**Background**

Our customer builds a 1U network switch that powers cameras and phones through their data cables. Two identical mains power modules sit side by side in its rear and share the load. A technician must be able to change one while the other runs. We need that hot-swap module.

**Goals**

- Deliver 500 W at 52 to 56 V DC from 100 to 240 V, 50/60 Hz.
- Hold full output through a 10 ms mains break.
- Run at full load in 45 °C air, with at most 65 W of heat.
- Swap without tools, with at most 20 N from the thumb. A module must not release while its mains cord is fitted.
- Survive a 200 N pull on a module that is still locked.
- Weigh at most 1.2 kg.

**Constraints**

- Bay opening: 93.8 x 40.8 mm. Nothing may stand more than 35 mm in front of the panel.
- The bay's right wall, seen from outside, has two catch windows, 14.9 and 30.4 mm above the module's underside. Their front edges are 6.7 mm behind the panel face.
- A key 3 mm high stands in from the left wall, 26 mm up, from 209 mm behind the panel face.
- The switch's card-edge connector has 25 ways at 2.54 mm and takes a 64.5 mm wide edge, centred. The edge ends 228.5 mm behind the panel face, with its mid-plane 5.8 mm above the underside.
- Air comes from inside the switch and leaves at the panel.
- The case must bond electrically to the bay's roof and floor.
- Mains cord: plain IEC 60320 C13. Safety: IEC 62368-1.
- Volume: 20,000 a year. Factory cost aim: 60 euros.
- We are a power-supply maker with a press shop. We have no welding or paint line.

# The design

**What has to fit behind a 93 x 40 panel**

The opening leaves a case of 93 x 40 mm with 0.4 mm of play a side. The panel has to carry an air outlet, a mains inlet, something to pull and something to release, so I settle that face first.

Heat sets the fan. I allow 55 W of loss at 100 V, where the input current is highest. With a 15 K air rise, the flow is 55 / (1.1 x 1006 x 0.015) = 3.3 l/s. A 40 x 28 mm fan gives 23 CFM free, about 11 l/s, which leaves room for the resistance of a packed case. Its frame is as tall as the case, so I cut the floor and top away over a 38 mm width, and the frame's rounded corners tuck under the sheet.

The fan could sit at the connector end. There it would block the card edge: 64.5 mm out of 93 leaves only 14 mm at each side. It goes on the panel and draws air through the whole module.

The fan takes x = 3 to 43 mm from the left. The inlet stands on its side, with its flange from 57 to 80.6. Laid flat, the 30.5 mm flange would reach 87.5 and cover the latch opening, which starts at 85.8. The handle stands upright between fan and inlet.

**Two L-shaped shells**

A channel with a flat lid is the obvious case. But the latch has to be riveted inside the right wall, and a second wall 90 mm away would crowd the setting tool. I use two L-shapes. The base is floor, right wall and front panel, and carries the fan, inlet, latch, handle and board. The cover is top, left wall and rear grille.

Both are 1 mm galvanised DX51D. The two shells weigh about 0.47 kg, and 1.5 mm sheet would add 0.23 kg to a module of about 1 kg, past the limit. Galvanised coil needs no paint. The base's front corner is closed with two countersunk rivets, since we can't weld.

At 20,000 a year both shells justify progressive dies. Those ask for one thickness, one 0.8 mm inside bend radius, slits beside the bends, and burrs on the inside. The cover's screws go into drawn, tapped collars, which give 1.9 mm of thread in 1 mm sheet.

The cover slides forward so that four hooks catch behind the base's notched flanges. They hold the long seams, and four flush screws lock the slide. A slot at the rear of the left wall clears the bay's key; an upside-down module meets the key with solid sheet.

**A latch that the mains plug blocks**

A thumbscrew needs no tool, but it ignores the bay's windows and doesn't know whether the cord is in. A pivoted lever needs a pin and a separate spring. I choose one leaf of 301 spring strip, 0.6 mm thick, riveted inside the right wall. Two barbs bent from it pass through the wall and stand 2.8 mm proud, square in front and ramped behind.

The leaf leaves through the panel and steps left, so that its moulded thumb tab stands beside the plug. With a plug fitted, the tab can't make its travel of about 12 mm.

For the force, take 14 N at the middle of the tab, 40 mm from the middle of the flexure: 560 N·mm. Over 15.5 mm of strip with a mean width of 10.3 mm, that turns the leaf 560 x 15.5 / (190,000 x 0.185) = 0.25 rad. The catch faces, 12 mm ahead of the flexure's middle, move in 3 mm, which is enough. Strip of 0.8 mm would need 2.4 times the force, 33 N, and miss the 20 N limit.

The panel's window edge stops the leaf after 5.6 mm, at an estimated 15.5 N. Stress at the wide end of the flexure is then 15.5 x 47.7 / 0.708 = 1,040 MPa, against a yield of about 1,350 for extra-hard strip. At the waist's corner I estimate 1,250 MPa, a thin margin that has to be tested. The flexure tapers from 11.8 to 8.8 mm to keep the stress even.

**The pull**

The handle is 5 mm steel rod bent to a U, chromed, and tapped M3 in both ends. As a simple beam over its 28.5 mm span, 200 N gives 1,425 N·mm and 116 MPa. The screws sit about 5 mm from the floor bend and the top tab, so the panel strip between fan and inlet, 17 mm wide, sees about 510 N·mm, or 180 MPa, and about 200 MPa across the upper screw hole. DX51D has no guaranteed yield, so this needs a proof pull.

**Power and heat inside**

A boost stage holds a 385 V bus, and a resonant half bridge feeds a 25:7+7 transformer: 385 / 2 x 7 / 25 = 53.9 V, close to what we need. The transformer's 38 µH leakage serves as the resonant inductor, which saves a wound part and helps the cost.

For the mains break, I let the bus fall to 306 V. One 180 µF capacitor then gives up 4.9 J, or 9.4 ms at 520 W, which misses. Two give about 19 ms. Their 25 mm cans leave 6.9 mm above the vents.

The power semiconductors screw to two aluminium sinks in line with the fan. The mains side and the output each get their own, 23.5 mm apart. The cost aim decides their shape: one extruded section, sawn to 112 and 35 mm, needs one die. The longer one carries 25 W on about 0.0176 m². At 35 W/m²K that is 41 K above the air around it, which has warmed by some 6 K on its way there, so about 92 °C.

Each sink is tied to its own side's circuit, so silicone strips of 0.3 mm insulate the devices, and polycarbonate film of 0.4 mm lines the case.

The main board is 1.6 mm FR4 and includes the card edge. Two stout standoffs sit 16.5 mm from the end of that edge, to take the plugging force. The control card stands upright by the right wall. Rubber rests below, and pads under the cover, steady the heavy parts.

Two identical strips of 0.05 mm spring foil, with six fingers each, clip into the top and floor. The fingers stand 2 mm high and press on the bay.

Fan, inlet, lamp, semiconductors, wound parts, capacitors and fasteners are catalogue or bought-in items.

**Order of assembly**

Standoffs, earth stud and corner rivets go into the base first, then handle, inlet and latch. The lower finger strip, lamp, earth lug and floor liner follow. The board is built and tested outside. It slides in from the rear, because the base's top flange overhangs its right edge. Leads are plugged in, and the fan drops into its place and is screwed on. The cover, with its liner, finger strip and pads, goes on last.

**Check against the brief**

- **Output of 500 W at 52 to 56 V, and load sharing:** missed for sudden load steps; steady output and sharing are to be tested. I set a droop from 54.5 to 53.5 V so that two modules share. A sudden step from no load to half load or more may restart the output softly. That would leave the 52 V band, so the resonant stage's control and the output capacitors must carry the step; their size has to be worked out, and may cost board space. This isn't in the model below yet, and holds up its release. 
- **10 ms break:** about 19 ms calculated; to be tested.
- **45 °C air and 65 W of heat:** 55 W and a 92 °C sink are estimates; to be tested.
- **Swap without tools, at most 20 N:** no tools are needed; the force is an estimated 14 to 15.5 N, to be tested. At the stop the catch faces are only 0.3 mm inside the wall. A thumb that pushes on with 45 N or more may start to bend the neck. The window's edge and the neck's width have to be worked out with tolerances before release.
- **Change one module while the other runs:** not shown. The model has no part that keeps a module with a shorted output, or a newly plugged one, from pulling down the live output; that switch and its inrush limit have to be worked out.
- **No release with the cord fitted:** met for plain C13 bodies under 19.9 mm thick. Thicker ones foul the tab, so the customer must still tell us the thickest body in use; above 19.9 mm the tab has to move right.
- **200 N while locked:** to be tested, for the panel and for the barbs, which take 100 N each.
- **1.2 kg:** about 1.0 kg estimated; to be weighed.
- **Bay, catch windows and key:** met, with 0.4 mm a side in the bay, 0.3 mm between the barbs and the windows' front edges, and 0.5 mm above and below the key; the foil fingers are pressed down on entry.
- **35 mm in front:** met, 31 mm at the tab.
- **Card edge:** met, 64.5 mm wide, centred and ending at 228.5 mm, with its mid-plane 5 + 1.6 / 2 = 5.8 mm up; 25 ways take 63.5 mm.
- **Airflow direction:** met, in through the rear grille and out through the fan at the panel.
- **C13 cord:** to be tested with the customer's cords; a body 17.5 mm thick has 1.2 mm beside the tab. With the tab 1 mm further left it would have only 0.2 mm, and bodies over 17.9 mm would foul. The tab's place clears bodies up to 17.9 + 2 x 1 = 19.9 mm, but leaves the thumb 1 mm less room. It still blocks the latch: 1.2 mm at the tab's near end, 30 mm from the middle of the flexure, lets the catch faces in by 1.2 x 12 / 30 = 0.5 mm, and they stand 2.8 mm proud. With all 0.8 mm of the bay's play on that side, 2.8 - 0.8 - 0.5 = 1.5 mm still catches.
- **Bond to the bay, and IEC 62368-1:** to be tested.
- **20,000 a year, no welding or paint:** the second is met, with galvanised shells held by rivets, hooks and screws. For the volume, press and assembly times have to be worked out.
- **60 euros:** not costed; bought parts, press work and assembly must be priced before release. Coil-stamped shells, one sink section, one finger strip used twice and the transformer's own leakage serve it.

design.py (build123d, millimetres) builds the pieces and their assembly, and ends with product, the parts list, where each made piece names the folder of its shop programs. Its other words: bodies: what moves as one, the first standing still; joins: how the copies of a body hold; joints: a tree, each at 0 in the pose drawn; stops: copies that meet at the end of a range; cables: drawn only; order: each copy with the way it comes from, and how far; show: about six seconds of the product at work; stands: false if it is held, hung or bolted down; mounted: what a wall, door or bench holds; part_of: the larger machine; limbs: a latch, tab or flap that bends as part of its piece; yearly: how many are made in a year; spec: the ratings, loads, sizes and flows of such a product; tools: tool points with their payload. Part 1 of 2:

FILE: design.py
"""Hot-swap power module for a PoE switch: 100 to 240 V in, 53.5 V 500 W out."""
from math import radians, tan

from build123d import *


# Case: x from the left wall, y from the front face, z from the underside
W, L, H = 93, 219, 40
T, R = 1, 0.8                       # sheet, inside bend radius
BEND = T + R
RELIEF = 1.2                        # slit beside a bend
DEEP = BEND + 0.5                   # how far a relief reaches
FLANGE, WIDE_FLANGE, SKIRT = 7, 12.5, 6     # base's flanges under the cover
HOOK_YS, NOTCH, STEM, TOE = (107, 200.5), 8.5, 4, 3.5
HOOK_PLAY = 0.25
TOP_NOTCH, LOW_NOTCH = (31.3, 51), (37.7, 46)
TOP_TAB = (45.5, 54)
COVER_SCREWS = [(49.5, 6.5), (87, 6.5)]
EAR = 4.5                           # the left wall is screwed to an ear at each end
SIDE_SCREWS = [(y - EAR, 12) for y in (LOW_NOTCH[0], L - 1)]
KEY_Y, KEY_Z, KEY_X = 207.5, (24, 28), 2.1      # slot in the left wall for the bay's key, which stops a module that is upside down
EARTH_STUD = (85, 22)               # in the top flange
STANDOFFS, STANDOFF_D = [(49.8, 21.3), (9, 212), (80.3, 212)], 4.2
BARREL, BARREL_HEAD = 5.4, 6.8      # the rear two are stouter, with flush heads
COLLAR_H, M3_CLEAR, LOCK, WAVE = 0.9, 3.4, 1, 0.5       # tapped collars; thickness of the lock washers
SINK_D, SINK_HOLE = 5.8, 4.4        # countersinks of the cover screws
RIVET_HOLE, RIVET_HEAD = 3.1, 4.4
CORNER_RIVETS, TAB_GAP = [(5, 7.3), (5, 33.95)], 0.04
VENT, VENT_PITCH, VENT_COUNT, VENT_Z, GRILLE_Z = 5, 6.2, (14, 4), 24, 10    # rear grille
EAR_Z = (16.5, 34)

# Fan seat: 40 mm fan, holes 32 apart
FAN, FAN_DEPTH, FAN_PITCH, FAN_X, FAN_Z = 40, 28, 32, 23, H / 2
FAN_CUT, FAN_BORE, FAN_SCREW, FAN_CLEAR = 38, 3.4, 4.2, 4.4     # the fan's own holes take thread-forming screws
GUARD_D, GUARD_HUB, SPOKE = 37.5, 22.5, 1.8
FAN_HOLES = [(FAN_X + i * FAN_PITCH / 2, FAN_Z + k * FAN_PITCH / 2) for i in (-1, 1) for k in (-1, 1)]

# Inlet: IEC 60320 C14
INLET_X, INLET_Z, INLET_CUT = 68.8, 23.2, (20, 27.5)
INLET_FACE, INLET_PROUD, INLET_DEPTH = (23.6, 30.5), 3.3, 16
RECESS, RECESS_DEPTH, PIN_PITCH, EARTH_OFF = (16.3, 24.25), 17, 14, 4
LAMP_X, LAMP_Z, LAMP_D = 86.5, 8.9, 3.2

# Handle
ROD, HANDLE_X, HANDLE_ZS, HANDLE_REACH, HANDLE_R = 5, 49.7, (5.7, 34.2), 23.5, 6.5

LEAF, LEAF_W, LATCH_Z = 0.6, 13, 22.6
LEAF_R = 4 * LEAF                   # wide bends for hard strip
NECK_W, WAIST_W, FLEX_W, FLEX_Y = 10.1, 8.8, 11.8, (11.5, 27)   # the flexure tapers from a rounded waist, for even stress
ROOT_W, ROOT_Y, PRELOAD = 17.4, (28.5, 35), 0.5                 # preload in degrees
LATCH_RIVETS = [(30.2, LATCH_Z + k * 4) for k in (-1, 1)]
BARB_Y, BARB_OUT, BARB_UP = (7, 16), 2.8, NECK_W / 2 + LEAF_R + LEAF / 2
BARB_SLOT, BARB_SLOT_H, BARB_SLOT_UP = (5.7, 16.8), 3.2, 6.8
STEP_Y, THUMB_X, THUMB_Y, THUMB_T, THUMB_H = -8.8, 80.9, (-31, -10.3), 4.3, 18
WINDOW_X, WINDOW_Z = 85.8, (13.3, 31.2)     # the window's edge stops the leaf, with the barbs' catch faces 0.3 inside the wall

# Finger strips, clipped round the bridge between two slots
FOIL, FOIL_R, FINGERS, FINGER_PITCH, FINGER_SLIT, FINGER_H = 0.05, 0.3, 6, 4.9, 0.35, 2
CROWN_R, FLANK = 2, 30              # the flanks rest on the bridge's edges
FINGER_HOOK = 2.8                   # longer than a slot is wide, so it stays under the bridge with the finger pressed flat
STRIP_X, STRIP_Y, BRIDGE, STRIP_SLOT = W / 2, 40, 7.5, (30.4, 2)
LIFT = FINGER_H                     # the lower fingers reach the floor

# Main board: card edge of 2 x 25 ways at 2.54, with two power blades and seven signal fingers a side
BOARD_T, BOARD_Z, BOARD_X, BOARD_Y = 1.6, 5, (4, 90.5), (16, 218)   # height and outline
BOARD_HOLES = (3.2, 3.5, 3.5)       # the first locates the board
TONGUE_W, TONGUE_END, WAY = 64.5, 228.5, 2.54
DECK = BOARD_Z + BOARD_T
FEET = [(17, 58), (17, 138), (61, 112), (48.5, 158)]    # rubber rests under the board
LID_PADS = [(16, 58, 1.5), (16, 138, 1.5), (53, 89, 1.5), (48.5, 168, 3.5)]     # x, y, height: they hold sink, choke and transformer down on the rests
MAINS_PLUG, FAN_PLUG, LAMP_PLUG, MAINS_PITCH = (60, 30), (82, 188), (71.5, 188), 7.92       # JST VH and PH
CLIP_YS, CLIP_X, CLIP_Z = (58, 143, 176), 88.3, 34.3    # clips for the leads of fan and lamp

# Heat sinks: one extruded section, fins toward the left wall
SINK_X, SINK_UP, SPINE, FIN, FIN_L, FIN_PITCH, FINS = 18, 3, 5, 1.2, 11, 4.8, 6
SINKS = {"Primary sink": (38, 150, (47.5, 90.5, 128.5)), "Output sink": (173.5, 208.5, (182.5, 199.5))}     # from, to, pins
SINK_PIN, SINK_PIN_DEPTH, SCREW_UP, PAD = 2, 5, 18, 0.3
PAD_OVER, SENSOR_HOLE = 1, 2.5      # one insulating strip a sink, past its ends; a blind hole for its thermistor
DEVICE_X = SINK_X + SPINE / 2 + PAD + 2.7

# Large parts on the board: places and legs (x, y, diameter)
TO247 = [(0, y, 1.3) for y in (-5.45, 0, 5.45)]
MOUNTED = {"Bridge": ([(DEVICE_X, 55)], [(0, y, 1.3) for y in (-12.5, -2.5, 5, 12.5)]),
           "Boost diode": ([(DEVICE_X, 81)], TO247[::2]),
           "Boost MOSFET": ([(DEVICE_X, 100)], TO247),
           "MOSFET": ([(DEVICE_X, y) for y in (119, 138)], TO247),
           "Rectifier": ([(DEVICE_X, y) for y in (182.5, 199.5)], TO247[::2]),
           "Sink sensor": ([(SINK_X, y) for y in (100, 191)], [(0, y, 0.4) for y in (-0.9, 0.9)]),
           "Boost choke": ([(53, 89)], [(0, -6, 1.3), (0, 6, 1.3)]),
           "Bulk capacitor": ([(49, 112), (71, 126)], [(0, -5, 1.8), (0, 5, 1.8)]),
           "Transformer": ([(48.5, 174)], [(-10.5, -15.2, 1.3), (10.5, -15.2, 1.3), *[(x, 15.2, 1.6) for x in (-12.5, -5.5, 5.5, 12.5)]])}
LEG_PLAY, LEG_L = 0.2, BOARD_T + 1.3
CAN_D, CAN_H, CORE, CORE_UP = 25, 25, (32, 22, 25.6), 3
DEVICE_YS = [y for name in ("Bridge", "Boost diode", "Boost MOSFET", "MOSFET", "Rectifier") for _, y in MOUNTED[name][0]]

# Control card, upright along the right wall
CARD_ENDS, CARD_H, CARD_X, CARD_Y = (-41, 25), 26, 87, 94
CARD_PINS, CARD_PIN_UP, CARD_PIN_OUT = 18, 3.5, 4
CARD_WAYS = [(k - (CARD_PINS - 1) / 2) * WAY for k in range(CARD_PINS)]
FILM, FILM_GLUE, FILM_R = 0.4, 0.1, 1       # insulating liners

FRONT, RIGHT = Plane.XZ, Plane.YZ


def box(x0, x1, y0, y1, z0, z1):
    return Solid.make_box(x1 - x0, y1 - y0, z1 - z0, Plane((x0, y0, z0)))


def folded(axis, line, start, end, t=T, r=R):
    """Sheet of one thickness on a middle line, from start to end along the axis of its bends."""
    plane, way = {"x": (Plane.YZ, 1), "y": (Plane.XZ, -1), "z": (Plane.XY, 1)}[axis]
    radii = r if isinstance(r, list) else [r] * (len(line) - 2)
    with BuildPart() as p:
        with BuildSketch(plane.offset(way * start)):
            with BuildLine():
                here, corners = Vector(line[0]), [Vector(c) for c in line]
                for a, b, c, radius in zip(corners, corners[1:], corners[2:], radii):
                    u, v = (b - a).normalized(), (c - b).normalized()
                    setback = (radius + t / 2) * tan(radians(u.get_angle(v)) / 2)
                    Line(here, b - u * setback)
                    TangentArc(b - u * setback, here := b + v * setback, tangent=u)
                Line(here, line[-1])
            trace(line_width=t)
        extrude(amount=end - start, dir=plane.z_dir * way)
    return p.part


def rounded(*corners):
    """A face from corners (u, v) or (u, v, radius)."""
    with BuildSketch() as s:
        Polygon(*[c[:2] for c in corners], align=None)
        for u, v, r in (c for c in corners if len(c) == 3):
            fillet(s.vertices().sort_by_distance((u, v, 0))[0], r)
    face = s.face()
    return face if face.normal_at().Z > 0 else -face


def collar(plane):
    """A drawn collar for M3, standing on the plane."""
    return Solid.make_cylinder((3 + T) / 2, COLLAR_H, plane)


def seam_spans(first_notch, start):
    """The lengths of a base flange between its notches."""
    ends = [start, *first_notch, *[y + d for y in HOOK_YS for d in (0, NOTCH)], L - 1]
    return list(zip(ends[::2], ends[1::2]))


def finger_slots(z):
    with BuildPart() as p:
        with BuildSketch(Plane.XY.offset(z)), Locations((STRIP_X, STRIP_Y)), GridLocations(1, BRIDGE + STRIP_SLOT[1], 1, 2):
            RectangleRounded(*STRIP_SLOT, 0.6)
        extrude(amount=T)
    return p.part


def make_base():
    """Floor, right wall and front panel, with a notched flange along each free edge."""
    m, left, right = T / 2, T + BEND, W - T - TAB_GAP - BEND
    cut0, cut1, fan_end = FAN_X - FAN_CUT / 2, FAN_X + FAN_CUT / 2, T + FAN_DEPTH + 0.2
    root0, root1 = cut1 + RELIEF, right - RELIEF
    inlet0, inlet1, sill = INLET_X - INLET_CUT[0] / 2, INLET_X + INLET_CUT[0] / 2, INLET_Z - INLET_CUT[1] / 2
    tab0, tab1, tab_z = *TOP_TAB, H - T - BEND
    wing0, wing1 = SKIRT + 1.4, 33.4
    with BuildPart() as p:
        with BuildSketch():                                             # floor
            add(rounded((left, 3), (cut0, 3), (cut0, fan_end, 0.5), (cut1, fan_end, 0.5), (cut1, DEEP), (root0, DEEP), (root0, BEND),
                        (root1, BEND), (root1, DEEP), (right, DEEP), (right, m), (W - BEND, m), (W - BEND, L), (left, L)))
        extrude(amount=T)
        add(folded("y", [(right, m), (W - m, m), (W - m, tab_z)], m, L))    # right wall
        for k, (y0, y1) in enumerate(seam_spans(TOP_NOTCH, T + 0.5)):
            add(folded("y", [(W - m, 30), (W - m, H - T - m), (W - (FLANGE if k else WIDE_FLANGE), H - T - m)], y0, y1))
        for y0, y1 in seam_spans(LOW_NOTCH, 3):
            add(folded("y", [(cut0, m), (T + m, m), (T + m, SKIRT)], y0, y1))
        with BuildSketch(RIGHT.offset(T)):                              # ears for the side screws
            for y, z in SIDE_SCREWS:
                add(rounded((y - EAR, SKIRT), (y + EAR, SKIRT), (y + EAR, z + EAR, 2), (y - EAR, z + EAR, 2)))
        extrude(amount=T)
        with BuildSketch(FRONT):                                        # front panel
            add(rounded((T, 0, 1.5), (cut1, 0), (cut1, DEEP), (root1, DEEP), (root1, DEEP + 0.2), (right, DEEP + 0.2), (right, WINDOW_Z[0]),
                        (WINDOW_X, WINDOW_Z[0], 0.5), (WINDOW_X, WINDOW_Z[1], 0.5), (right, WINDOW_Z[1]), (right, H, 1.5),
                        (inlet1, H, 0.5), (inlet1, sill, 0.5), (inlet0, sill, 0.5), (inlet0, H, 1),
                        (tab1 + RELIEF, H), (tab1 + RELIEF, tab_z), (tab0 - RELIEF, tab_z), (tab0 - RELIEF, H), (T, H, 1.5),
                        (T, wing1 + RELIEF), (left, wing1 + RELIEF), (left, wing0 - RELIEF), (T, wing0 - RELIEF)))
            with BuildSketch(mode=Mode.SUBTRACT), Locations((FAN_X, FAN_Z)):
                Circle(GUARD_D / 2)
                Circle(GUARD_HUB / 2, mode=Mode.SUBTRACT)
                with PolarLocations(GUARD_D / 3, 3, start_angle=90):
                    Rectangle(GUARD_D / 2, SPOKE, mode=Mode.SUBTRACT)
            with Locations(*FAN_HOLES):
                Circle(FAN_CLEAR / 2, mode=Mode.SUBTRACT)
            with Locations(*[(HANDLE_X, z) for z in HANDLE_ZS]):
                Circle(M3_CLEAR / 2, mode=Mode.SUBTRACT)
            with Locations((LAMP_X, LAMP_Z)):
                Circle(LAMP_D / 2, mode=Mode.SUBTRACT)
        extrude(amount=-T)
        add(folded("x", [(3, m), (m, m), (m, 3)], root0, root1))
        add(folded("x", [(m, tab_z - 0.5), (m, H - T - m), (COVER_SCREWS[0][1] + 4.5, H - T - m)], tab0, tab1))
        add(folded("z", [(left + 1, m), (T + m, m), (T + m, 7)], wing0, wing1))
        for z0, z1 in ((DEEP + 0.2, WINDOW_Z[0]), (WINDOW_Z[1], tab_z + 0.2)):  # tabs for the corner rivets
            add(folded("z", [(right - 1, m), (right + R + m, m), (right + R + m, CORNER_RIVETS[0][0] + 5)], z0, z1))
        for x, y in COVER_SCREWS:
            add(collar(Plane((x, y, H - 2 * T), z_dir=(0, 0, -1))))
        for y, z in SIDE_SCREWS:
            add(collar(Plane((2 * T, y, z), z_dir=(1, 0, 0))))
        with Locations(Plane.XY.offset(H - T)), Locations(*COVER_SCREWS, EARTH_STUD):
            Hole(1.5, T + COLLAR_H)
        with Locations(RIGHT.offset(T)), Locations(*SIDE_SCREWS):
            Hole(1.5, T + COLLAR_H)
        with Locations(STANDOFFS[0]):
            Hole(STANDOFF_D / 2, T)
        with Locations(*[Plane((x, y, 0), z_dir=(0, 0, -1)) for x, y in STANDOFFS[1:]]):
            CounterSinkHole(BARREL / 2, BARREL_HEAD / 2, T, 120)
        with Locations(RIGHT.offset(W)), Locations(*CORNER_RIVETS, *LATCH_RIVETS):
            CounterSinkHole(RIVET_HOLE / 2, RIVET_HEAD / 2, 3 * T, 120)
        for z in (LATCH_Z - BARB_SLOT_UP, LATCH_Z + BARB_SLOT_UP):
            add(box(W - T, W, *BARB_SLOT, z - BARB_SLOT_H / 2, z + BARB_SLOT_H / 2), mode=Mode.SUBTRACT)
        add(finger_slots(0), mode=Mode.SUBTRACT)
    return p.part


def make_cover():
    """Top, left wall and rear grille; four hooks slide forward behind the base's flanges."""
    m, front, edge, top = T / 2, T + 0.1, W - T, H - T / 2
    cut0, cut1, fan_end = FAN_X - FAN_CUT / 2, FAN_X + FAN_CUT / 2, T + FAN_DEPTH + 0.2
    lip0, lip1, lip_w = INLET_X - 9.6, INLET_X + 9.6, 4.8
    stem_x, stem_z = W - T - HOOK_PLAY - m, 2.8     # middle planes of the upper and lower hooks
    root_x, root_z = stem_x + m - BEND, stem_z - m + BEND
    rear, grille0, grille1 = L + T - BEND, 3.2, W - 4
    with BuildPart() as p:
        with BuildSketch(Plane.XY.offset(H - T)):                       # top
            add(rounded((BEND, front), (cut0, front), (cut0, fan_end, 0.5), (cut1, fan_end, 0.5), (cut1, front, 0.5),
                        (lip0 - RELIEF, front), (lip0 - RELIEF, BEND), (lip0 + lip_w, BEND), (lip0 + lip_w, 3, 0.5), (lip1 - lip_w, 3, 0.5),
                        (lip1 - lip_w, BEND), (lip1 + RELIEF, BEND), (lip1 + RELIEF, front), (edge, front, 0.5), (edge, L, 0.5),
                        (grille1 + RELIEF, L), (grille1 + RELIEF, rear), (BEND, rear)))
            for y in HOOK_YS:
                with Locations((root_x, y + 0.5 - TOE - 0.5)):
                    Rectangle(5, TOE + STEM + 0.5 + 2, align=Align.MIN, mode=Mode.SUBTRACT)
        extrude(amount=T)
        add(folded("y", [(cut0, top), (m, top), (m, T)], front, rear))  # left wall
        for y in HOOK_YS:
            y0, y1 = y + 0.5, y + 0.5 + STEM
            add(box(0, T, y0 - TOE - 0.5, y1 + 2, 0, root_z), mode=Mode.SUBTRACT)
            add(folded("y", [(root_x - 1, top), (stem_x, top), (stem_x, H - 5.2)], y0, y1))
            add(folded("y", [(m, root_z + 1), (m, stem_z), (4.8, stem_z)], y0, y1))
            with BuildSketch(RIGHT.offset(stem_x - m)):                 # toes with a lead-in
                add(rounded((y0, H - 5.2), (y0, H - 2.5), (y0 - TOE + 1, H - 2.5), (y0 - TOE, H - 3.2), (y0 - TOE, H - 5.2, 0.5)))
            with BuildSketch(Plane.XY.offset(stem_z - m)):
                add(rounded((4.8, y0), (2 * T + HOOK_PLAY, y0), (2 * T + HOOK_PLAY, y0 - TOE + 1), (2.8, y0 - TOE), (4.8, y0 - TOE, 0.5)))
            extrude(amount=T)
        for x in (lip0, lip1 - lip_w):                                  # lips over the inlet
            add(folded("x", [(3, top), (m, top), (m, INLET_Z + INLET_CUT[1] / 2)], x, x + lip_w))
        add(folded("x", [(rear - 1, top), (L + m, top), (L + m, H - 4)], grille0, grille1))
        with BuildSketch(FRONT.offset(-L)):                             # grille; its ear stops on the base's wall
            add(rounded((grille0, H - 4), (grille0, H - 3), (T, H - 3, 0.5), (T, GRILLE_Z, 1), (W - 2, GRILLE_Z, 1), (W - 2, EAR_Z[0], 0.5), (W, EAR_Z[0], 0.5),
                        (W, EAR_Z[1], 0.5), (W - 2, EAR_Z[1], 0.5), (W - 2, H - 3, 0.5), (grille1, H - 3), (grille1, H - 4)))
        extrude(amount=-T)
        with BuildSketch(FRONT.offset(-L)), Locations((W / 2, VENT_Z)), GridLocations(VENT_PITCH, VENT_PITCH, *VENT_COUNT):
            RectangleRounded(VENT, VENT, 0.6)
        extrude(amount=-T, mode=Mode.SUBTRACT)
        with Locations(Plane.XY.offset(H)), Locations(*COVER_SCREWS):
            CounterSinkHole(SINK_HOLE / 2, SINK_D / 2, T, 90)
        with Locations(*[Plane((0, y, z), z_dir=(-1, 0, 0)) for y, z in SIDE_SCREWS]):
            CounterSinkHole(SINK_HOLE / 2, SINK_D / 2, T, 90)
        with BuildSketch(RIGHT):                                        # key slot
            add(rounded((KEY_Y, KEY_Z[0], 1), (L + 2, KEY_Z[0]), (L + 2, KEY_Z[1]), (KEY_Y, KEY_Z[1], 1)))
        extrude(amount=KEY_X, mode=Mode.SUBTRACT)
        add(finger_slots(H - T), mode=Mode.SUBTRACT)
    return p.part


LEAF_X = W - T - LEAF / 2
KEY_HOLES = [(y, LATCH_Z) for y in (-16, -23)]      # the thumb tab flows through them


def make_latch_spring():
    (y0, y1), tip = BARB_Y, W + BARB_OUT
    edge = [(0, LEAF_W / 2), (y0 - 1.8, LEAF_W / 2), (y0 - 1, NECK_W / 2), (FLEX_Y[0], NECK_W / 2), (FLEX_Y[0] + 1.2, WAIST_W / 2, 3),
            (FLEX_Y[1], FLEX_W / 2, 1), (ROOT_Y[0], ROOT_W / 2, 1), (ROOT_Y[1], ROOT_W / 2, 2)]
    with BuildPart() as p:
        add(folded("y", [(tip, LATCH_Z - BARB_UP), (LEAF_X, LATCH_Z - BARB_UP), (LEAF_X, LATCH_Z + BARB_UP), (tip, LATCH_Z + BARB_UP)], y0, y1, LEAF, LEAF_R))
        with BuildSketch():                                             # barbs: square in front, a ramp behind
            add(rounded((W - 5, y0), (tip, y0, 0.3), (tip, y0 + 0.7, 1), (W + 1.8, FLEX_Y[0] + 0.2, 4), (W - 0.1, y1), (W - 5, y1)))
        extrude(amount=H, mode=Mode.INTERSECT)
        add(box(0, W, FLEX_Y[0], y1, LATCH_Z - NECK_W / 2 - 0.8, LATCH_Z + NECK_W / 2 + 0.8), mode=Mode.SUBTRACT)   # frees the ramps
        add(folded("z", [(LEAF_X, 0), (LEAF_X, STEP_Y), (THUMB_X, STEP_Y), (THUMB_X, THUMB_Y[0] + 2.5)], LATCH_Z - LEAF_W / 2, LATCH_Z + LEAF_W / 2, LEAF, LEAF_R))
        with BuildSketch(RIGHT.offset(LEAF_X - LEAF / 2)):              # neck and root
            add(rounded(*[(y, LATCH_Z + k * half, *r) for k in (-1, 1) for y, half, *r in edge[::-k]]))
            with Locations(*LATCH_RIVETS):
                Circle(RIVET_HOLE / 2, mode=Mode.SUBTRACT)
        extrude(amount=LEAF)
        with Locations(RIGHT.offset(THUMB_X)), Locations(*KEY_HOLES):
            Hole(1.5, LEAF)
    return p.part


def make_thumb_tab():
    """Moulded over the spring's end, with three curved ribs."""
    length, middle = THUMB_Y[1] - THUMB_Y[0], sum(THUMB_Y) / 2
    with BuildPart() as p:
        with BuildSketch(RIGHT.offset(THUMB_X)), Locations((middle, LATCH_Z)):
            RectangleRounded(length, THUMB_H, 1.2)
        extrude(amount=THUMB_T / 2, both=True, taper=2)
        fillet([e for f in p.faces().filter_by(Axis.X) for e in f.edges()], 0.6)
        with BuildSketch(RIGHT.offset(THUMB_X + THUMB_T / 2)):
            for y in (-27.6, -22.7, -17.8):
                arc = Edge.make_three_point_arc((y + 0.8, LATCH_Z - 6.2), (y - 0.6, LATCH_Z), (y + 0.8, LATCH_Z + 6.2))
                SlotArc(arc, 1.3)
        extrude(amount=0.5, taper=20)
        add(make_latch_spring(), mode=Mode.SUBTRACT)
    return p.part


HANDLE_TAP, HANDLE_DRILL = 8, 10

def make_handle():
    z0, z1 = HANDLE_ZS
    with BuildPart() as p:
        with BuildLine(Plane.YZ):
            FilletPolyline((0, z0), (-HANDLE_REACH, z0), (-HANDLE_REACH, z1), (0, z1), radius=HANDLE_R)
        with BuildSketch(FRONT), Locations((0, z0)):
            Circle(ROD / 2)
        sweep()
        with Locations(FRONT), Locations((0, z0), (0, z1)):             # M3 in each end
            Hole(1.5, HANDLE_TAP)
            Hole(1.25, HANDLE_DRILL)
    return p.part

def make_finger_strip():
    """Six arched fingers on a spine; z = 0 is the case's outer face."""
    leg, under, length = BRIDGE / 2 + FOIL_R + FOIL / 2, -T - FOIL / 2, FINGERS * FINGER_PITCH - FINGER_SLIT
    half = [(leg, -FOIL), (leg, under), (leg - FINGER_HOOK, under)]
    line = [*[(-y, z) for y, z in half[::-1]], (0, leg * tan(radians(FLANK)) - FOIL), *half]
    with BuildPart() as p:
        add(folded("x", line, -length / 2, length / 2, FOIL, [FOIL_R, FOIL_R, CROWN_R, FOIL_R, FOIL_R]))
        for k in range(1, FINGERS):
            x = (k - FINGERS / 2) * FINGER_PITCH
            add(box(x - FINGER_SLIT / 2, x + FINGER_SLIT / 2, -BRIDGE, BRIDGE, -0.3, 5), mode=Mode.SUBTRACT)
            add(box(x - FINGER_SLIT / 2, x + FINGER_SLIT / 2, 0, BRIDGE, -5, 5), mode=Mode.SUBTRACT)
    return p.part


def sink_section():
    """Spine with round-tipped fins; u across the case, v up from the board."""
    root, tip, corners = -SPINE / 2, -SPINE / 2 - FIN_L, []
    for k in range(FINS):
        low = SCREW_UP + (k - 2.5) * FIN_PITCH - FIN / 2
        corners += [(root, low, 1), (tip, low, 0.5), (tip, low + FIN, 0.5), (root, low + FIN, 1)]
    top = corners[-1][1]
    return rounded((SPINE / 2, SINK_UP, 0.5), (root, SINK_UP, 0.5), *corners[:-1], (SPINE / 2, top, 0.5))


def heat_sink(name):
    y0, y1, pins = SINKS[name]
    with BuildPart() as p:
        with BuildSketch(FRONT.offset(-y0)):
            add(sink_section())
        extrude(amount=y0 - y1)
        with Locations(RIGHT), Locations(*[(y, SCREW_UP) for y in DEVICE_YS if y0 < y < y1]):
            Hole(1.5, SPINE)
        with Locations(*[(0, y, SINK_UP) for y in pins]):
            Hole(SINK_PIN / 2, SINK_PIN_DEPTH)
        with Locations(*[(0, y, SINK_UP) for _, y in MOUNTED["Sink sensor"][0] if y0 < y < y1]):
            Hole(SENSOR_HOLE / 2, SINK_PIN_DEPTH)
    return p.part


def make_primary_sink():
    return heat_sink("Primary sink")


def make_output_sink():
    return heat_sink("Output sink")


def thermal_pad(name):
    """Lies between a sink and all its devices; z = 0 is the board's top."""
    y0, y1, _ = SINKS[name]
    with BuildPart() as p:
        with BuildSketch(RIGHT):
            with Locations(((y0 + y1) / 2, SCREW_UP - 2)):
                RectangleRounded(y1 - y0 + 2 * PAD_OVER, 30, 1)
            with Locations(*[(y, SCREW_UP) for y in DEVICE_YS if y0 < y < y1]):
                Circle(1.6, mode=Mode.SUBTRACT)
        extrude(amount=PAD)
    return p.part


def make_thermal_pad():
    return thermal_pad("Primary sink")


def make_output_pad():
    return thermal_pad("Output sink")


FILM_MID = T + FILM_GLUE + FILM / 2
FOOT_H, CEILING = BOARD_Z - FILM_MID - FILM / 2, H - FILM_MID - FILM / 2
HOOKS_X, HOOKS_Y = (STRIP_X - 17, STRIP_X + 17), STRIP_Y + 8      # room where the finger strips' hooks swing inward


def make_floor_liner():
    """Lies under the board and turns up the right wall; the flap over the finger strip has no adhesive, and lifts with its hooks."""
    (x0, x1), front, slit = HOOKS_X, 31, 3
    with BuildPart() as p:
        add(folded("y", [(x1 + slit, FILM_MID), (W - FILM_MID, FILM_MID), (W - FILM_MID, 33)], ROOT_Y[1] + 2, STANDOFFS[1][1] - 5, FILM, FILM_R))
        with BuildSketch(Plane.XY.offset(FILM_MID - FILM / 2)):
            add(rounded((BOARD_X[0], front, 1), (x0 - slit, front, 1), (x0 - slit, HOOKS_Y + slit, 1), (x0, HOOKS_Y + slit, 1), (x0, front + 1, 1),
                        (x1, front + 1, 1), (x1, HOOKS_Y + slit, 1), (x1 + slit, HOOKS_Y + slit, 1), (x1 + slit, front + 1 - slit, 1), (55, front + 1 - slit, 1),
                        (55, BOARD_Y[0], 1), (W - 3, BOARD_Y[0], 1), (W - 3, STANDOFFS[1][1] - 5), (74, STANDOFFS[1][1] - 5), (74, BOARD_Y[1], 1),
                        (15, BOARD_Y[1], 1), (15, STANDOFFS[1][1] - 5), (BOARD_X[0], STANDOFFS[1][1] - 5, 1)))
        extrude(amount=FILM)
    return p.part


def make_top_liner():
    """Lies under the cover and turns down the left wall, clear of the finger strip, the screw ears and the key slot."""
    with BuildPart() as p:
        add(folded("y", [(W - FLANGE - 1, H - FILM_MID), (FILM_MID, H - FILM_MID), (FILM_MID, SKIRT + 1)], TOP_NOTCH[0] + 1, L - 3, FILM, FILM_R))
        add([box(*HOOKS_X, 0, HOOKS_Y, 0, H), box(0, 3, 0, LOW_NOTCH[0] + 1, 0, SIDE_SCREWS[0][1] + EAR + 1), box(0, 3, KEY_Y - 1, L, 0, KEY_Z[1] + 1)],
            mode=Mode.SUBTRACT)
    return p.part


def board_outline():
    (x0, x1), (y0, y1), t0, t1 = BOARD_X, BOARD_Y, (W - TONGUE_W) / 2, (W + TONGUE_W) / 2
    fan_x, fan_y = FAN_X + FAN / 2 + 1, T + FAN_DEPTH + 2
    return rounded((x0, fan_y, 1), (fan_x, fan_y, 1), (fan_x, y0, 1), (x1, y0, 1), (x1, y1, 1), (t1, y1, 1), (t1, TONGUE_END, 1.5),
                   (t0, TONGUE_END, 1.5), (t0, y1, 1), (x0, y1, 1))


def make_main_board():
    holes = [(x + u, y + v, d + LEG_PLAY) for places, pins in MOUNTED.values() for x, y in places for u, v, d in pins]
    holes += [(SINK_X, y, SINK_PIN + LEG_PLAY) for *_, pins in SINKS.values() for y in pins]
    holes += [(CARD_X - CARD_PIN_OUT, CARD_Y + y, 1) for y in CARD_WAYS] + [(x, y, d) for (x, y), d in zip(STANDOFFS, BOARD_HOLES)]
    with BuildPart() as p:
        with BuildSketch():
            add(board_outline())
            for x, y, d in holes:
                with Locations((x, y)):
                    Circle(d / 2, mode=Mode.SUBTRACT)
        extrude(amount=BOARD_T)
    return p.part


def card_outline():
    x0, x1 = CARD_ENDS
    return rounded((x0, 0, 1), (x1, 0, 1), (x1, CARD_H, 1), (x0, CARD_H, 1))


def make_control_card():
    with BuildPart() as p:
        with BuildSketch():
            add(card_outline())
            with Locations(*[(x, CARD_PIN_UP) for x in CARD_WAYS]):
                Circle(0.5, mode=Mode.SUBTRACT)
        extrude(amount=BOARD_T)
    return p.part


# Bought parts
def make_fan_frame():
    """Axis along z, outlet at z = 0, with seven guide vanes."""
    with BuildPart() as p:
        with BuildSketch(Plane.XY, Plane.XY.offset(FAN_DEPTH - 4)):
            RectangleRounded(FAN, FAN, 3.8)
        extrude(amount=4)
        with BuildSketch():
            Circle(FAN / 2 + 0.8)
            with GridLocations(FAN_PITCH, FAN_PITCH, 2, 2):
                Circle(3)
            with PolarLocations(21, 4, start_angle=45):
                Rectangle(4, 3)
            Rectangle(FAN, FAN, mode=Mode.INTERSECT)
        extrude(amount=FAN_DEPTH)
        Hole(19)
        with GridLocations(FAN_PITCH, FAN_PITCH, 2, 2):
            Hole(FAN_BORE / 2)
        with BuildSketch():
            Circle(11)
            with PolarLocations(0, 7, start_angle=10):
                add(rounded((10.5, 0.4), (15, -2.6), (17.9, -7.2), (17.4, -7.6), (14.6, -3.1), (10.4, -0.2)))
        extrude(amount=8)
        Cylinder(4, 22, align=(Align.CENTER, Align.CENTER, Align.MIN))  # bearing tube
    return p.part


def make_fan_rotor():
    with BuildPart() as blade:
        for z, angle in ((10, 0), (18, 22), (26, 55)):
            with BuildSketch(Plane.XY.offset(z)), PolarLocations(14.2, 1, start_angle=angle):
                Rectangle(8, 1.2)
        loft()
    with BuildPart() as p:
        with Locations((0, 0, 18)):
            Cylinder(11, 18)
        with PolarLocations(0, 5):
            add(blade.part)
        Hole(4.05, 22.05)
    return p.part


def make_inlet():
    """Axis along y, the panel's face at y = 0; earth toward +x."""
    w, h = RECESS[0] / 2, RECESS[1] / 2
    with BuildPart() as p:
        with BuildSketch(FRONT):
            RectangleRounded(*INLET_FACE, 1.2)
        extrude(amount=INLET_PROUD)
        fillet(p.edges().group_by(Axis.Y)[0], 0.4)
        with BuildSketch(FRONT):
            RectangleRounded(INLET_CUT[0] - 0.1, INLET_CUT[1] - 0.1, 1)
        extrude(amount=-INLET_DEPTH)
        with BuildSketch(Plane.XY):                                     # snap barbs
            for k in (-1, 1):
                add(rounded((k * 9.5, T), (k * 10.6, T), (k * 9.5, 7)))
        extrude(amount=4, both=True)
        with BuildSketch(FRONT.offset(INLET_PROUD)):
            add(rounded((-w, -h, 2.5), (w - 4.7, -h, 1.5), (w, 4.7 - h, 1.5), (w, h - 4.7, 1.5), (w - 4.7, h, 1.5), (-w, h, 2.5)))
        extrude(amount=-RECESS_DEPTH, mode=Mode.SUBTRACT)
        for x, z in INLET_PINS:
            add(Pos(x, 0, z) * make_inlet_pin(12), mode=Mode.SUBTRACT)
    return p.part


INLET_PINS = [(-EARTH_OFF / 2, -PIN_PITCH / 2), (-EARTH_OFF / 2, PIN_PITCH / 2), (EARTH_OFF / 2, 0)]


def make_inlet_pin(length):
    floor = RECESS_DEPTH - INLET_PROUD
    with BuildPart() as p:
        add(box(-2, 2, floor - length, INLET_DEPTH, -1, 1))
        chamfer(p.edges().group_by(Axis.Y)[0], 0.6)
        add(box(-2, 2, INLET_DEPTH, INLET_DEPTH + 6, -0.4, 0.4))        # solder tag
    return p.part


def turned(*profile):
    with BuildPart() as p:
        with BuildSketch(Plane.XZ):
            add(rounded(*profile))
        revolve(axis=Axis.Z)
    return p.part


def cross_recess(top, size, depth):
    with BuildPart() as p:
        with BuildSketch():
            Rectangle(size, 0.8, rotation=20)
            Rectangle(0.8, size, rotation=20)
        extrude(amount=depth + 1)
        Cone(0.5, size / 2, depth, align=(Align.CENTER, Align.CENTER, Align.MIN), mode=Mode.INTERSECT)
    return Pos(0, 0, top - depth) * p.part


def make_pan_screw(d, length, head=5.6, point=0.35):
    body = turned((0, -length), (d / 2 - point, -length), (d / 2, point - length), (d / 2, 0), (head / 2, 0), (head / 2, 2.4, 1.4), (0, 2.4))
    return body - cross_recess(2.4, 3.4, 1.7)


def make_button_screw(length):
    body = turned((0, -length), (1.15, -length), (1.5, 0.35 - length), (1.5, 0), (2.85, 0), (2.85, 0.4), (1.5, 1.65, 1), (0, 1.65))
    return body - Pos(0, 0, 0.6) * extrude(RegularPolygon(1, 6, major_radius=False), 2)


def make_cover_screw():
    cone = (SINK_D - SINK_HOLE) / 2
    body = turned((0, -4), (1.2, -4), (1.5, -3.7), (1.5, -cone), (SINK_HOLE / 2, -cone), (SINK_D / 2, 0), (0, 0))
    return body - cross_recess(0, 3, 1.4)


def make_rivet(grip):
    """Countersunk tubular rivet, as set."""
    cone = (RIVET_HEAD - RIVET_HOLE) / 2 * tan(radians(30))
    return turned((0.9, 0), (RIVET_HEAD / 2, 0), (RIVET_HOLE / 2, -cone), (RIVET_HOLE / 2, -grip), (2.2, -grip), (2.2, -grip - 0.6, 0.4), (0.9, -grip - 0.6, 0.4))


def make_lamp():
    """z = 0 is the panel's inner face; the holder's bead snaps through the hole."""
    shank, bead = LAMP_D / 2 - 0.03, LAMP_D / 2 + 0.15
    return turned((0, -6), (2.2, -6), (2.2, 0), (shank, 0), (shank, T), (bead, T), (1.5, T + 0.4), (1.5, 2.7, 1.2), (0, 2.7))


def make_standoff():
    return turned((1.5, 0), (STANDOFF_D / 2, 0), (STANDOFF_D / 2, BOARD_Z), (1.5, BOARD_Z))


def make_rear_standoff():
    """Its knurl is 0.15 larger than the hole in the floor."""
    knurl = (BARREL + 0.15) / 2
    return turned((1.5, 0), (BARREL_HEAD / 2, 0), (knurl, (BARREL_HEAD / 2 - knurl) * tan(radians(30))), (knurl, T),
                  (BARREL / 2 - 0.05, T + 0.3), (BARREL / 2 - 0.05, BOARD_Z), (1.5, BOARD_Z))


def make_stud():
    return turned((0, 0), (1.5, 0), (1.5, 7.65), (1.15, 8), (0, 8))


def make_washer():
    return turned((1.6, 0), (3, 0), (3, 0.4), (1.6, 0.4))


def make_spring_washer():
    return turned((1.55, 0), (2.8, 0), (2.8, LOCK), (1.55, LOCK))


def make_wave_washer():
    return turned((1.6, 0), (3.5, 0), (3.5, WAVE), (1.6, WAVE))


def make_nut():
    with BuildPart() as p:
        with BuildSketch():
            RegularPolygon(2.75, 6, major_radius=False)
            Circle(1.5, mode=Mode.SUBTRACT)
        extrude(amount=2.4)
    return p.part


def make_lug():
    with BuildPart() as p:
        with BuildSketch():
            Circle(3)
            Rectangle(8, 3, align=(Align.MIN, Align.CENTER))
            Circle(1.6, mode=Mode.SUBTRACT)
        extrude(amount=0.7)
        with Locations((7.5, 0, 1.6)):
            Cylinder(1.6, 5, rotation=(0, 90, 0))
    return p.part


def make_foot(height):
    return turned((0, 0), (4, 0), (3.35, -height), (0, -height))


def legs(name):
    return [Solid.make_cylinder(d / 2, LEG_L + 4, Plane((x, y, -LEG_L))) for x, y, d in MOUNTED[name][1]]


def make_device(name, width=16, low=3.2, high=24.2):
    """TO-247, or the flat bridge; z = 0 is the board's top."""
    with BuildPart() as p:
        add(box(-2.7, 2.3, -width / 2, width / 2, low, high))
        add(legs(name))
        for x, y, _ in MOUNTED[name][1]:
            add(box(x - 0.65, x + 0.65, y - 1.1, y + 1.1, 0, low))
        with Locations(RIGHT), Locations((0, SCREW_UP)):
            Hole(1.8, 4)
    return p.part


def make_sensor():
    return turned((0, SINK_UP), (1.2, SINK_UP), (1.2, SINK_UP + 4.5, 1), (0, SINK_UP + 4.5)) + legs("Sink sensor")


def make_clip():
    """x = 0 and z = 0 are the middle of its eye."""
    wall = W - FILM_MID - FILM / 2 - CLIP_X
    with BuildPart() as p:
        with BuildSketch(FRONT):
            Circle(3)
            add(rounded((0, -2), (0, -3), (wall, -5), (wall, -2)))
            Circle(2.2, mode=Mode.SUBTRACT)
            Rectangle(4, 1.2, align=(Align.MAX, Align.CENTER), mode=Mode.SUBTRACT)
        extrude(amount=2.5, both=True)
        add(box(wall - 1, wall, -5, 5, -10, -2))
    return p.part


def make_sink_pin():
    """Its knurl is 0.15 larger than the hole in the sink."""
    knurl, top = (SINK_PIN + 0.15) / 2, SINK_UP + SINK_PIN_DEPTH - 1
    return turned((0, -LEG_L), (SINK_PIN / 2, -LEG_L), (SINK_PIN / 2, 0), (1.6, 0), (1.6, SINK_UP), (knurl, SINK_UP),
                  (knurl, top - 0.5), (knurl - 0.2, top), (0, top))


def make_choke():
    with BuildPart() as p:
        with BuildSketch(FRONT), Locations((0, 16)):
            Circle(14.5)
            Circle(5, mode=Mode.SUBTRACT)
        extrude(amount=7.5, both=True)
        fillet(p.edges().filter_by(GeomType.CIRCLE), 3.5)
        add([box(-12, 12, -8.5, 8.5, 0, 2), *legs("Boost choke")])
    return p.part


def make_capacitor():
    return turned((0, 0), (CAN_D / 2, 0, 1), (CAN_D / 2, CAN_H, 1), (0, CAN_H)) + legs("Bulk capacitor")


def make_transformer():
    with BuildPart() as p:
        with Locations((0, 0, CORE_UP + CORE[2] / 2)):
            Box(*CORE)
            Box(27, 22, 17, mode=Mode.SUBTRACT)
            Cylinder(13, 17)
        add([box(-16, 16, -17.5, -10, 0, 5), box(-16, 16, 10, 17.5, 0, 5), *legs("Transformer")])
    return p.part


def make_header():
    """Right-angle pin header; x = 0 is the card's face, z = 0 the main board's top."""
    with BuildPart() as p:
        add(box(-2.5, 0, -CARD_PINS * WAY / 2, CARD_PINS * WAY / 2, CARD_PIN_UP - 1.25, CARD_PIN_UP + 1.25))
        for y in CARD_WAYS:
            add(Solid.make_cylinder(0.4, CARD_PIN_OUT + LEG_L, Plane((-CARD_PIN_OUT, y, CARD_PIN_UP), z_dir=(1, 0, 0))))
            add(Solid.make_cylinder(0.45, CARD_PIN_UP + LEG_L + 0.6, Plane((-CARD_PIN_OUT, y, -LEG_L))))
    return p.part


def pt(x, y, z):
    return [x, y, z + LIFT]


def at(x=0, y=0, z=0, turn=(0, 0, 0)):
    return Location(pt(x, y, z), turn)


def on_board(name, part):
    return [at(x, y, DECK) * part for x, y in MOUNTED[name][0]]


TO_FRONT, TO_REAR, TO_RIGHT, TO_LEFT, DOWN = (90, 0, 0), (-90, 0, 0), (0, 90, 0), (0, -90, 0), (0, 180, 0)
SINK_FACE = SINK_X + SPINE / 2

if __name__ == "__main__":
    strip, fan_screw, cover_screw, pin = make_finger_strip(), make_pan_screw(FAN_SCREW, 10, 6.2, 1), make_cover_screw(), make_inlet_pin(12)
    short, middle, device_screw = make_pan_screw(3, 6), make_button_screw(8), make_button_screw(10)
    handle_seats = [at(HANDLE_X, T, z, TO_REAR) for z in HANDLE_ZS]
    cover_seats = [at(x, y, H) for x, y in COVER_SCREWS] + [at(0, y, z, TO_LEFT) for y, z in SIDE_SCREWS]
    board_seats = [at(x, y, DECK) for x, y in STANDOFFS]
    device_seats = [at(SINK_FACE + PAD + 5, y, DECK + SCREW_UP, TO_RIGHT) for y in DEVICE_YS]
    nut_seat, on_washer = at(*EARTH_STUD, H - 2 * T - 1.1, (0, 180, 15)), Pos(0, 0, LOCK)
    assembly = Compound(children=[
        at() * make_base(),  # Base-1
        at() * make_cover(),  # Cover-1
        at() * make_latch_spring(),  # Latch spring-1
        at() * make_thumb_tab(),  # Thumb tab-1
        at(HANDLE_X) * make_handle(),  # Handle-1
        *[seat * on_washer * middle for seat in handle_seats],  # Handle screw
        *[seat * make_spring_washer() for seat in (*handle_seats, *board_seats, nut_seat)],  # Spring washer
        at(STRIP_X, STRIP_Y, H, (0, 0, 180)) * strip,  # Finger strip-1
        at(STRIP_X, STRIP_Y, 0, (180, 0, 0)) * strip,  # Finger strip-2
        at(FAN_X, T, FAN_Z, TO_REAR) * make_fan_frame(),  # Fan frame-1
        at(FAN_X, T, FAN_Z, TO_REAR) * make_fan_rotor(),  # Fan rotor-1
        *[at(x, 0, z, TO_FRONT) * fan_screw for x, z in FAN_HOLES],  # Fan screw
        at(INLET_X, 0, INLET_Z) * make_inlet(),  # Inlet-1
        *[at(INLET_X + x, 0, INLET_Z + z) * pin for x, z in INLET_PINS[:2]],  # Inlet pin
        at(INLET_X + INLET_PINS[2][0], 0, INLET_Z) * make_inlet_pin(15),  # Earth pin-1
        at(LAMP_X, T, LAMP_Z, TO_FRONT) * make_lamp(),  # Status lamp-1
        *[seat * cover_screw for seat in cover_seats],  # Cover screw
        *[at(W, y, z, TO_RIGHT) * make_rivet(2 * T + TAB_GAP) for y, z in CORNER_RIVETS],  # Corner rivet
        *[at(W, y, z, TO_RIGHT) * make_rivet(T + LEAF) for y, z in LATCH_RIVETS],  # Latch rivet
        at(*STANDOFFS[0]) * make_standoff(),  # Standoff-1
        *[at(x, y) * make_rear_standoff() for x, y in STANDOFFS[1:]],  # Rear standoff
        at(*EARTH_STUD, H - T, DOWN) * make_stud(),  # Earth stud-1
        at(*EARTH_STUD, H - 2 * T, DOWN) * make_washer(),  # Toothed washer-1
        at(*EARTH_STUD, H - 2 * T - 0.4, (0, 180, 45)) * make_lug(),  # Earth lug-1
        nut_seat * on_washer * make_nut(),  # Earth nut-1
        at() * make_floor_liner(),  # Floor liner-1
        at() * make_top_liner(),  # Top liner-1
        at(0, 0, BOARD_Z) * make_main_board(),  # Main board-1
        *[seat * on_washer * short for seat in board_seats],  # Board screw
        *[at(x, y, BOARD_Z) * make_foot(FOOT_H) for x, y in FEET],  # Board rest
        *[at(x, y, CEILING) * make_foot(h) for x, y, h in LID_PADS[:3]],  # Lid pad
        at(*LID_PADS[3][:2], CEILING) * make_foot(LID_PADS[3][2]),  # Transformer pad-1
        *[at(CLIP_X, y, CLIP_Z) * make_clip() for y in CLIP_YS],  # Lead clip
        at(CARD_X + BOARD_T, CARD_Y, DECK, (90, -90, 0)) * make_control_card(),  # Control card-1
        at(CARD_X, CARD_Y, DECK) * make_header(),  # Card header-1
        at(SINK_X, 0, DECK) * make_primary_sink(),  # Primary sink-1
        at(SINK_X, 0, DECK) * make_output_sink(),  # Output sink-1
        *[at(SINK_X, y, DECK) * make_sink_pin() for *_, pins in SINKS.values() for y in pins],  # Sink pin
        *on_board("Bridge", make_device("Bridge", 30, 7, 27)),  # Bridge
        *on_board("Boost diode", make_device("Boost diode")),  # Boost diode
        *on_board("Boost MOSFET", make_device("Boost MOSFET")),  # Boost MOSFET
        *on_board("MOSFET", make_device("MOSFET")),  # MOSFET
        *on_board("Rectifier", make_device("Rectifier")),  # Rectifier
        at(SINK_FACE, 0, DECK) * make_thermal_pad(),  # Thermal pad-1
        at(SINK_FACE, 0, DECK) * make_output_pad(),  # Output pad-1
        *on_board("Sink sensor", make_sensor()),  # Sink sensor
        *[seat * make_wave_washer() for seat in device_seats],  # Wave washer
        *[seat * Pos(0, 0, WAVE) * device_screw for seat in device_seats],  # Device screw
        *on_board("Boost choke", make_choke()),  # Boost choke

        *on_board("Bulk capacitor", make_capacitor()),  # Bulk capacitor
        *on_board("Transformer", make_transformer()),  # Transformer
    ])


def copies(name, count, first=1):
    return [f"{name}-{k}" for k in range(first, first + count)]


def made(material, finish, **more):
    return {"material": material, "finish": finish, **more}


def bought(name, finish, grams, **more):
    return {"bought": name, "finish": finish, "grams": grams, **more}


def put(names, way, travel):
    return {"put": names if isinstance(names, list) else [names], "from": way, "travel": travel}

def lead(d, finish, *points):
    return {"d": d, "finish": finish, "through": [["case", pt(*p), way] for p, way in points]}


UP, BELOW, BACK, AHEAD, OUT, IN = [0, 0, 1], [0, 0, -1], [0, 1, 0], [0, -1, 0], [1, 0, 0], [-1, 0, 0]
MADE = {"Base": made("galvanised steel DX51D", "zinc steel"), "Cover": made("galvanised steel DX51D", "zinc steel"),
        "Latch spring": made("stainless spring steel 301", "stainless steel"), "Thumb tab": made("PC-ABS V0", "#2b2b2b plastic"),
        "Handle": made("mild steel S235", "chrome"), "Finger strip": made("stainless spring steel 301", "stainless steel", flexible=True),
        "Floor liner": made("PC V0", "black plastic", flexible=True), "Top liner": made("PC V0", "black plastic", flexible=True),
        "Main board": made("FR4", "green plastic"), "Control card": made("FR4", "green plastic"),
        "Primary sink": made("aluminium 6063-T6", "aluminium"), "Output sink": made("aluminium 6063-T6", "aluminium"),
        # Glass-reinforced, ceramic-filled silicone sheet of 3 W/mK
        "Thermal pad": made("silicone", "grey rubber"), "Output pad": made("silicone", "grey rubber")}
FAN_NAME, INLET_NAME = "fan 40 x 28 12 V 6 W 23 CFM 380 Pa", "IEC 60320 C14 snap-in inlet 10 A 250 V"
PRIMARY, OUTPUT = ["Bridge-1", "Boost diode-1", "Boost MOSFET-1", *copies("MOSFET", 2)], copies("Rectifier", 2)
LARGE = ["Boost choke-1", *copies("Bulk capacitor", 2), "Transformer-1"]
INLET_COPIES = ["Inlet-1", *copies("Inlet pin", 2), "Earth pin-1"]
POSTS = ["Standoff-1", *copies("Rear standoff", 2)]
SENSORS, CLIPS, HOLD_DOWNS = copies("Sink sensor", 2), copies("Lead clip", 3), [*copies("Lid pad", 3), "Transformer pad-1"]
TAG_Y, LATCH_PIVOT, LATCH_SWING = INLET_DEPTH + 6, 16.5, 18.7

product = {
    "name": "Hot-swap 500 W switch power module", "yearly": 20000, "part_of": "PoE switch", "stands": False, "mounted": ["Base-1"],
    "pieces": {
        **{name: {"folder": name.lower().replace(" ", "_"), **piece} for name, piece in MADE.items()},
        "Fan frame": bought(FAN_NAME, "black plastic", 35, material="PBT-GF30 V0"),
        "Fan rotor": bought(FAN_NAME, "black plastic", 15, material="PBT-GF30 V0"),
        "Inlet": bought(INLET_NAME, "black plastic", 6, material="PA6-GF30 V0"),
        "Inlet pin": bought(INLET_NAME, "nickel", 1, material="brass C260"),
        "Earth pin": bought(INLET_NAME, "nickel", 1, material="brass C260"),
        "Status lamp": bought("green LED 3 mm 10 mA in snap-in holder, with leads", "#3c4a3e plastic", 1),
        "Fan screw": bought("thread-forming fan screw 4.2 x 10, small pan head", "nickel", 1.2, material="cold-heading steel C10C",
                            threads=[{"male": True, "d": FAN_SCREW, "pitch": -1.4, "from": [0, 0, 0], "to": [0, 0, -10]}]),
        "Handle screw": {"bought": "ISO7380 M3x8"}, "Board screw": {"bought": "ISO7045 M3x6"}, "Device screw": {"bought": "ISO7380 M3x10"},
        "Wave washer": {"bought": "DIN137 M3"},
        "Cover screw": bought("undercut countersunk screw M3 x 4, cross recess, locking patch", "nickel", 0.3, material="cold-heading steel C10C",
                              threads=[{"male": True, "d": 3, "pitch": 0.5, "from": [0, 0, -0.7], "to": [0, 0, -4]}]),
        "Corner rivet": bought("countersunk tubular rivet 3 x 4", "zinc steel", 0.12, material="cold-heading steel C10C", set=True),
        "Latch rivet": bought("countersunk tubular rivet 3 x 3.5", "zinc steel", 0.1, material="cold-heading steel C10C", set=True),
        "Standoff": {"bought": "STANDOFF M3x5"}, "Earth stud": {"bought": "STUD M3x8"}, "Earth nut": {"bought": "ISO4032 M3"},
        "Rear standoff": bought("flush-head press-in standoff M3 x 5, barrel 5.4", "zinc steel", 0.7, material="free-cutting steel 11SMnPb30",
                                threads=[{"male": False, "d": 3, "pitch": 0.5, "from": [0, 0, 0], "to": [0, 0, BOARD_Z]}]),
        "Toothed washer": bought("toothed lock washer DIN 6798 M3", "zinc steel", 0.05, material="spring steel"),
        "Spring washer": bought("spring lock washer DIN 7980 M3", "zinc steel", 0.1, material="spring steel"),
        "Earth lug": bought("crimp ring terminal M3, 1 mm2", "tin", 0.6, material="copper"),
        "Board rest": {"bought": f"FOOT 8x{FOOT_H:g}"}, "Lid pad": {"bought": f"FOOT 8x{LID_PADS[0][2]:g}"}, "Transformer pad": {"bought": f"FOOT 8x{LID_PADS[3][2]:g}"},
        "Lead clip": bought("self-adhesive cable clip for a 4 mm bundle", "white plastic", 0.2, material="PA6 V0"),
        "Sink sensor": bought("NTC bead thermistor 100k B3950, 2.4 mm, radial leads", "black plastic", 0.1),
        "Card header": bought("right-angle pin header 1 x 18, 2.54 pitch", "black plastic", 1),
        "Sink pin": bought("knurled solder pin 2 x 10, tinned", "tin", 0.4, material="brass C260"),
        "Bridge": bought("bridge rectifier GBJ1506, 15 A 600 V, loss 9 W", "black plastic", 7),
        "Boost diode": bought("SiC diode TO-247, 10 A, loss 2 W", "black plastic", 6),
        "Boost MOSFET": bought("MOSFET TO-247, 650 V 33 A, 65 mohm, loss 6 W", "black plastic", 6),
        "MOSFET": bought("MOSFET TO-247, 650 V 20 A, loss 4 W", "black plastic", 6),
        "Rectifier": bought("rectifier diode TO-247, 200 V 30 A, loss 4 W", "black plastic", 6),
        "Boost choke": bought("toroidal boost choke 400 uH 8 A, loss 4 W", "copper", 55),
        "Bulk capacitor": bought("snap-in capacitor 180 uF 450 V 105 C, miniature series, 25 x 25", "#3a2420 plastic", 20),
        "Transformer": bought("resonant transformer PQ32, 25:7+7 turns, 200 uH, leakage 38 uH, triple-insulated secondary, taped core, 3 kV reinforced, loss 5 W",
                              "#d8b62a plastic", 85)},
    "bodies": {"case": [], "rotor": ["Fan rotor-1"]},
    "joins": [
        ["Thumb tab-1", "Latch spring-1", "overmould"], ["Finger strip-1", "Cover-1", "snap"], ["Finger strip-2", "Base-1", "snap"],
        ["Inlet-1", "Base-1", "snap"], ["Status lamp-1", "Base-1", "snap"], ["Floor liner-1", "Base-1", "glue"], ["Top liner-1", "Cover-1", "glue"],
        *[[c, "Base-1", "press"] for c in (*POSTS, "Earth stud-1")],
        *[[c, "Base-1", "stake"] for c in copies("Corner rivet", 2)], *[[c, on, "stake"] for c in copies("Latch rivet", 2) for on in ("Base-1", "Latch spring-1")],
        *[[c, "Primary sink-1", "press"] for c in copies("Sink pin", 3)], *[[c, "Output sink-1", "press"] for c in copies("Sink pin", 2, 4)],
        *[[c, "Main board-1", "solder"] for c in (*PRIMARY, *OUTPUT, *LARGE, *SENSORS, *copies("Sink pin", 5), "Card header-1")],
        *[[c, "Main board-1", "glue"] for c in copies("Board rest", 4)], *[[c, "Top liner-1", "glue"] for c in HOLD_DOWNS],
        *[[c, "Floor liner-1", "glue"] for c in CLIPS], *[[c, f"{sink}-1", "glue"] for c, sink in zip(SENSORS, SINKS)], ["Card header-1", "Control card-1", "solder"]],
    "joints": [{"name": "fan", "type": "hinge", "on": "case", "moves": "rotor", "at": pt(FAN_X, 0, FAN_Z), "axis": BACK}],
    "limbs": [{"name": "latch", "of": "Latch spring-1", "box": [[70, -35, 10], [100, LATCH_PIVOT, 35]], "at": [LEAF_X, LATCH_PIVOT, LATCH_Z],
               "axis": BELOW, "range": [0, LATCH_SWING], "with": ["Thumb tab-1"]}],
    "stops": [{"joint": "latch", "at": LATCH_SWING, "between": ["latch", "Base-1"]}],
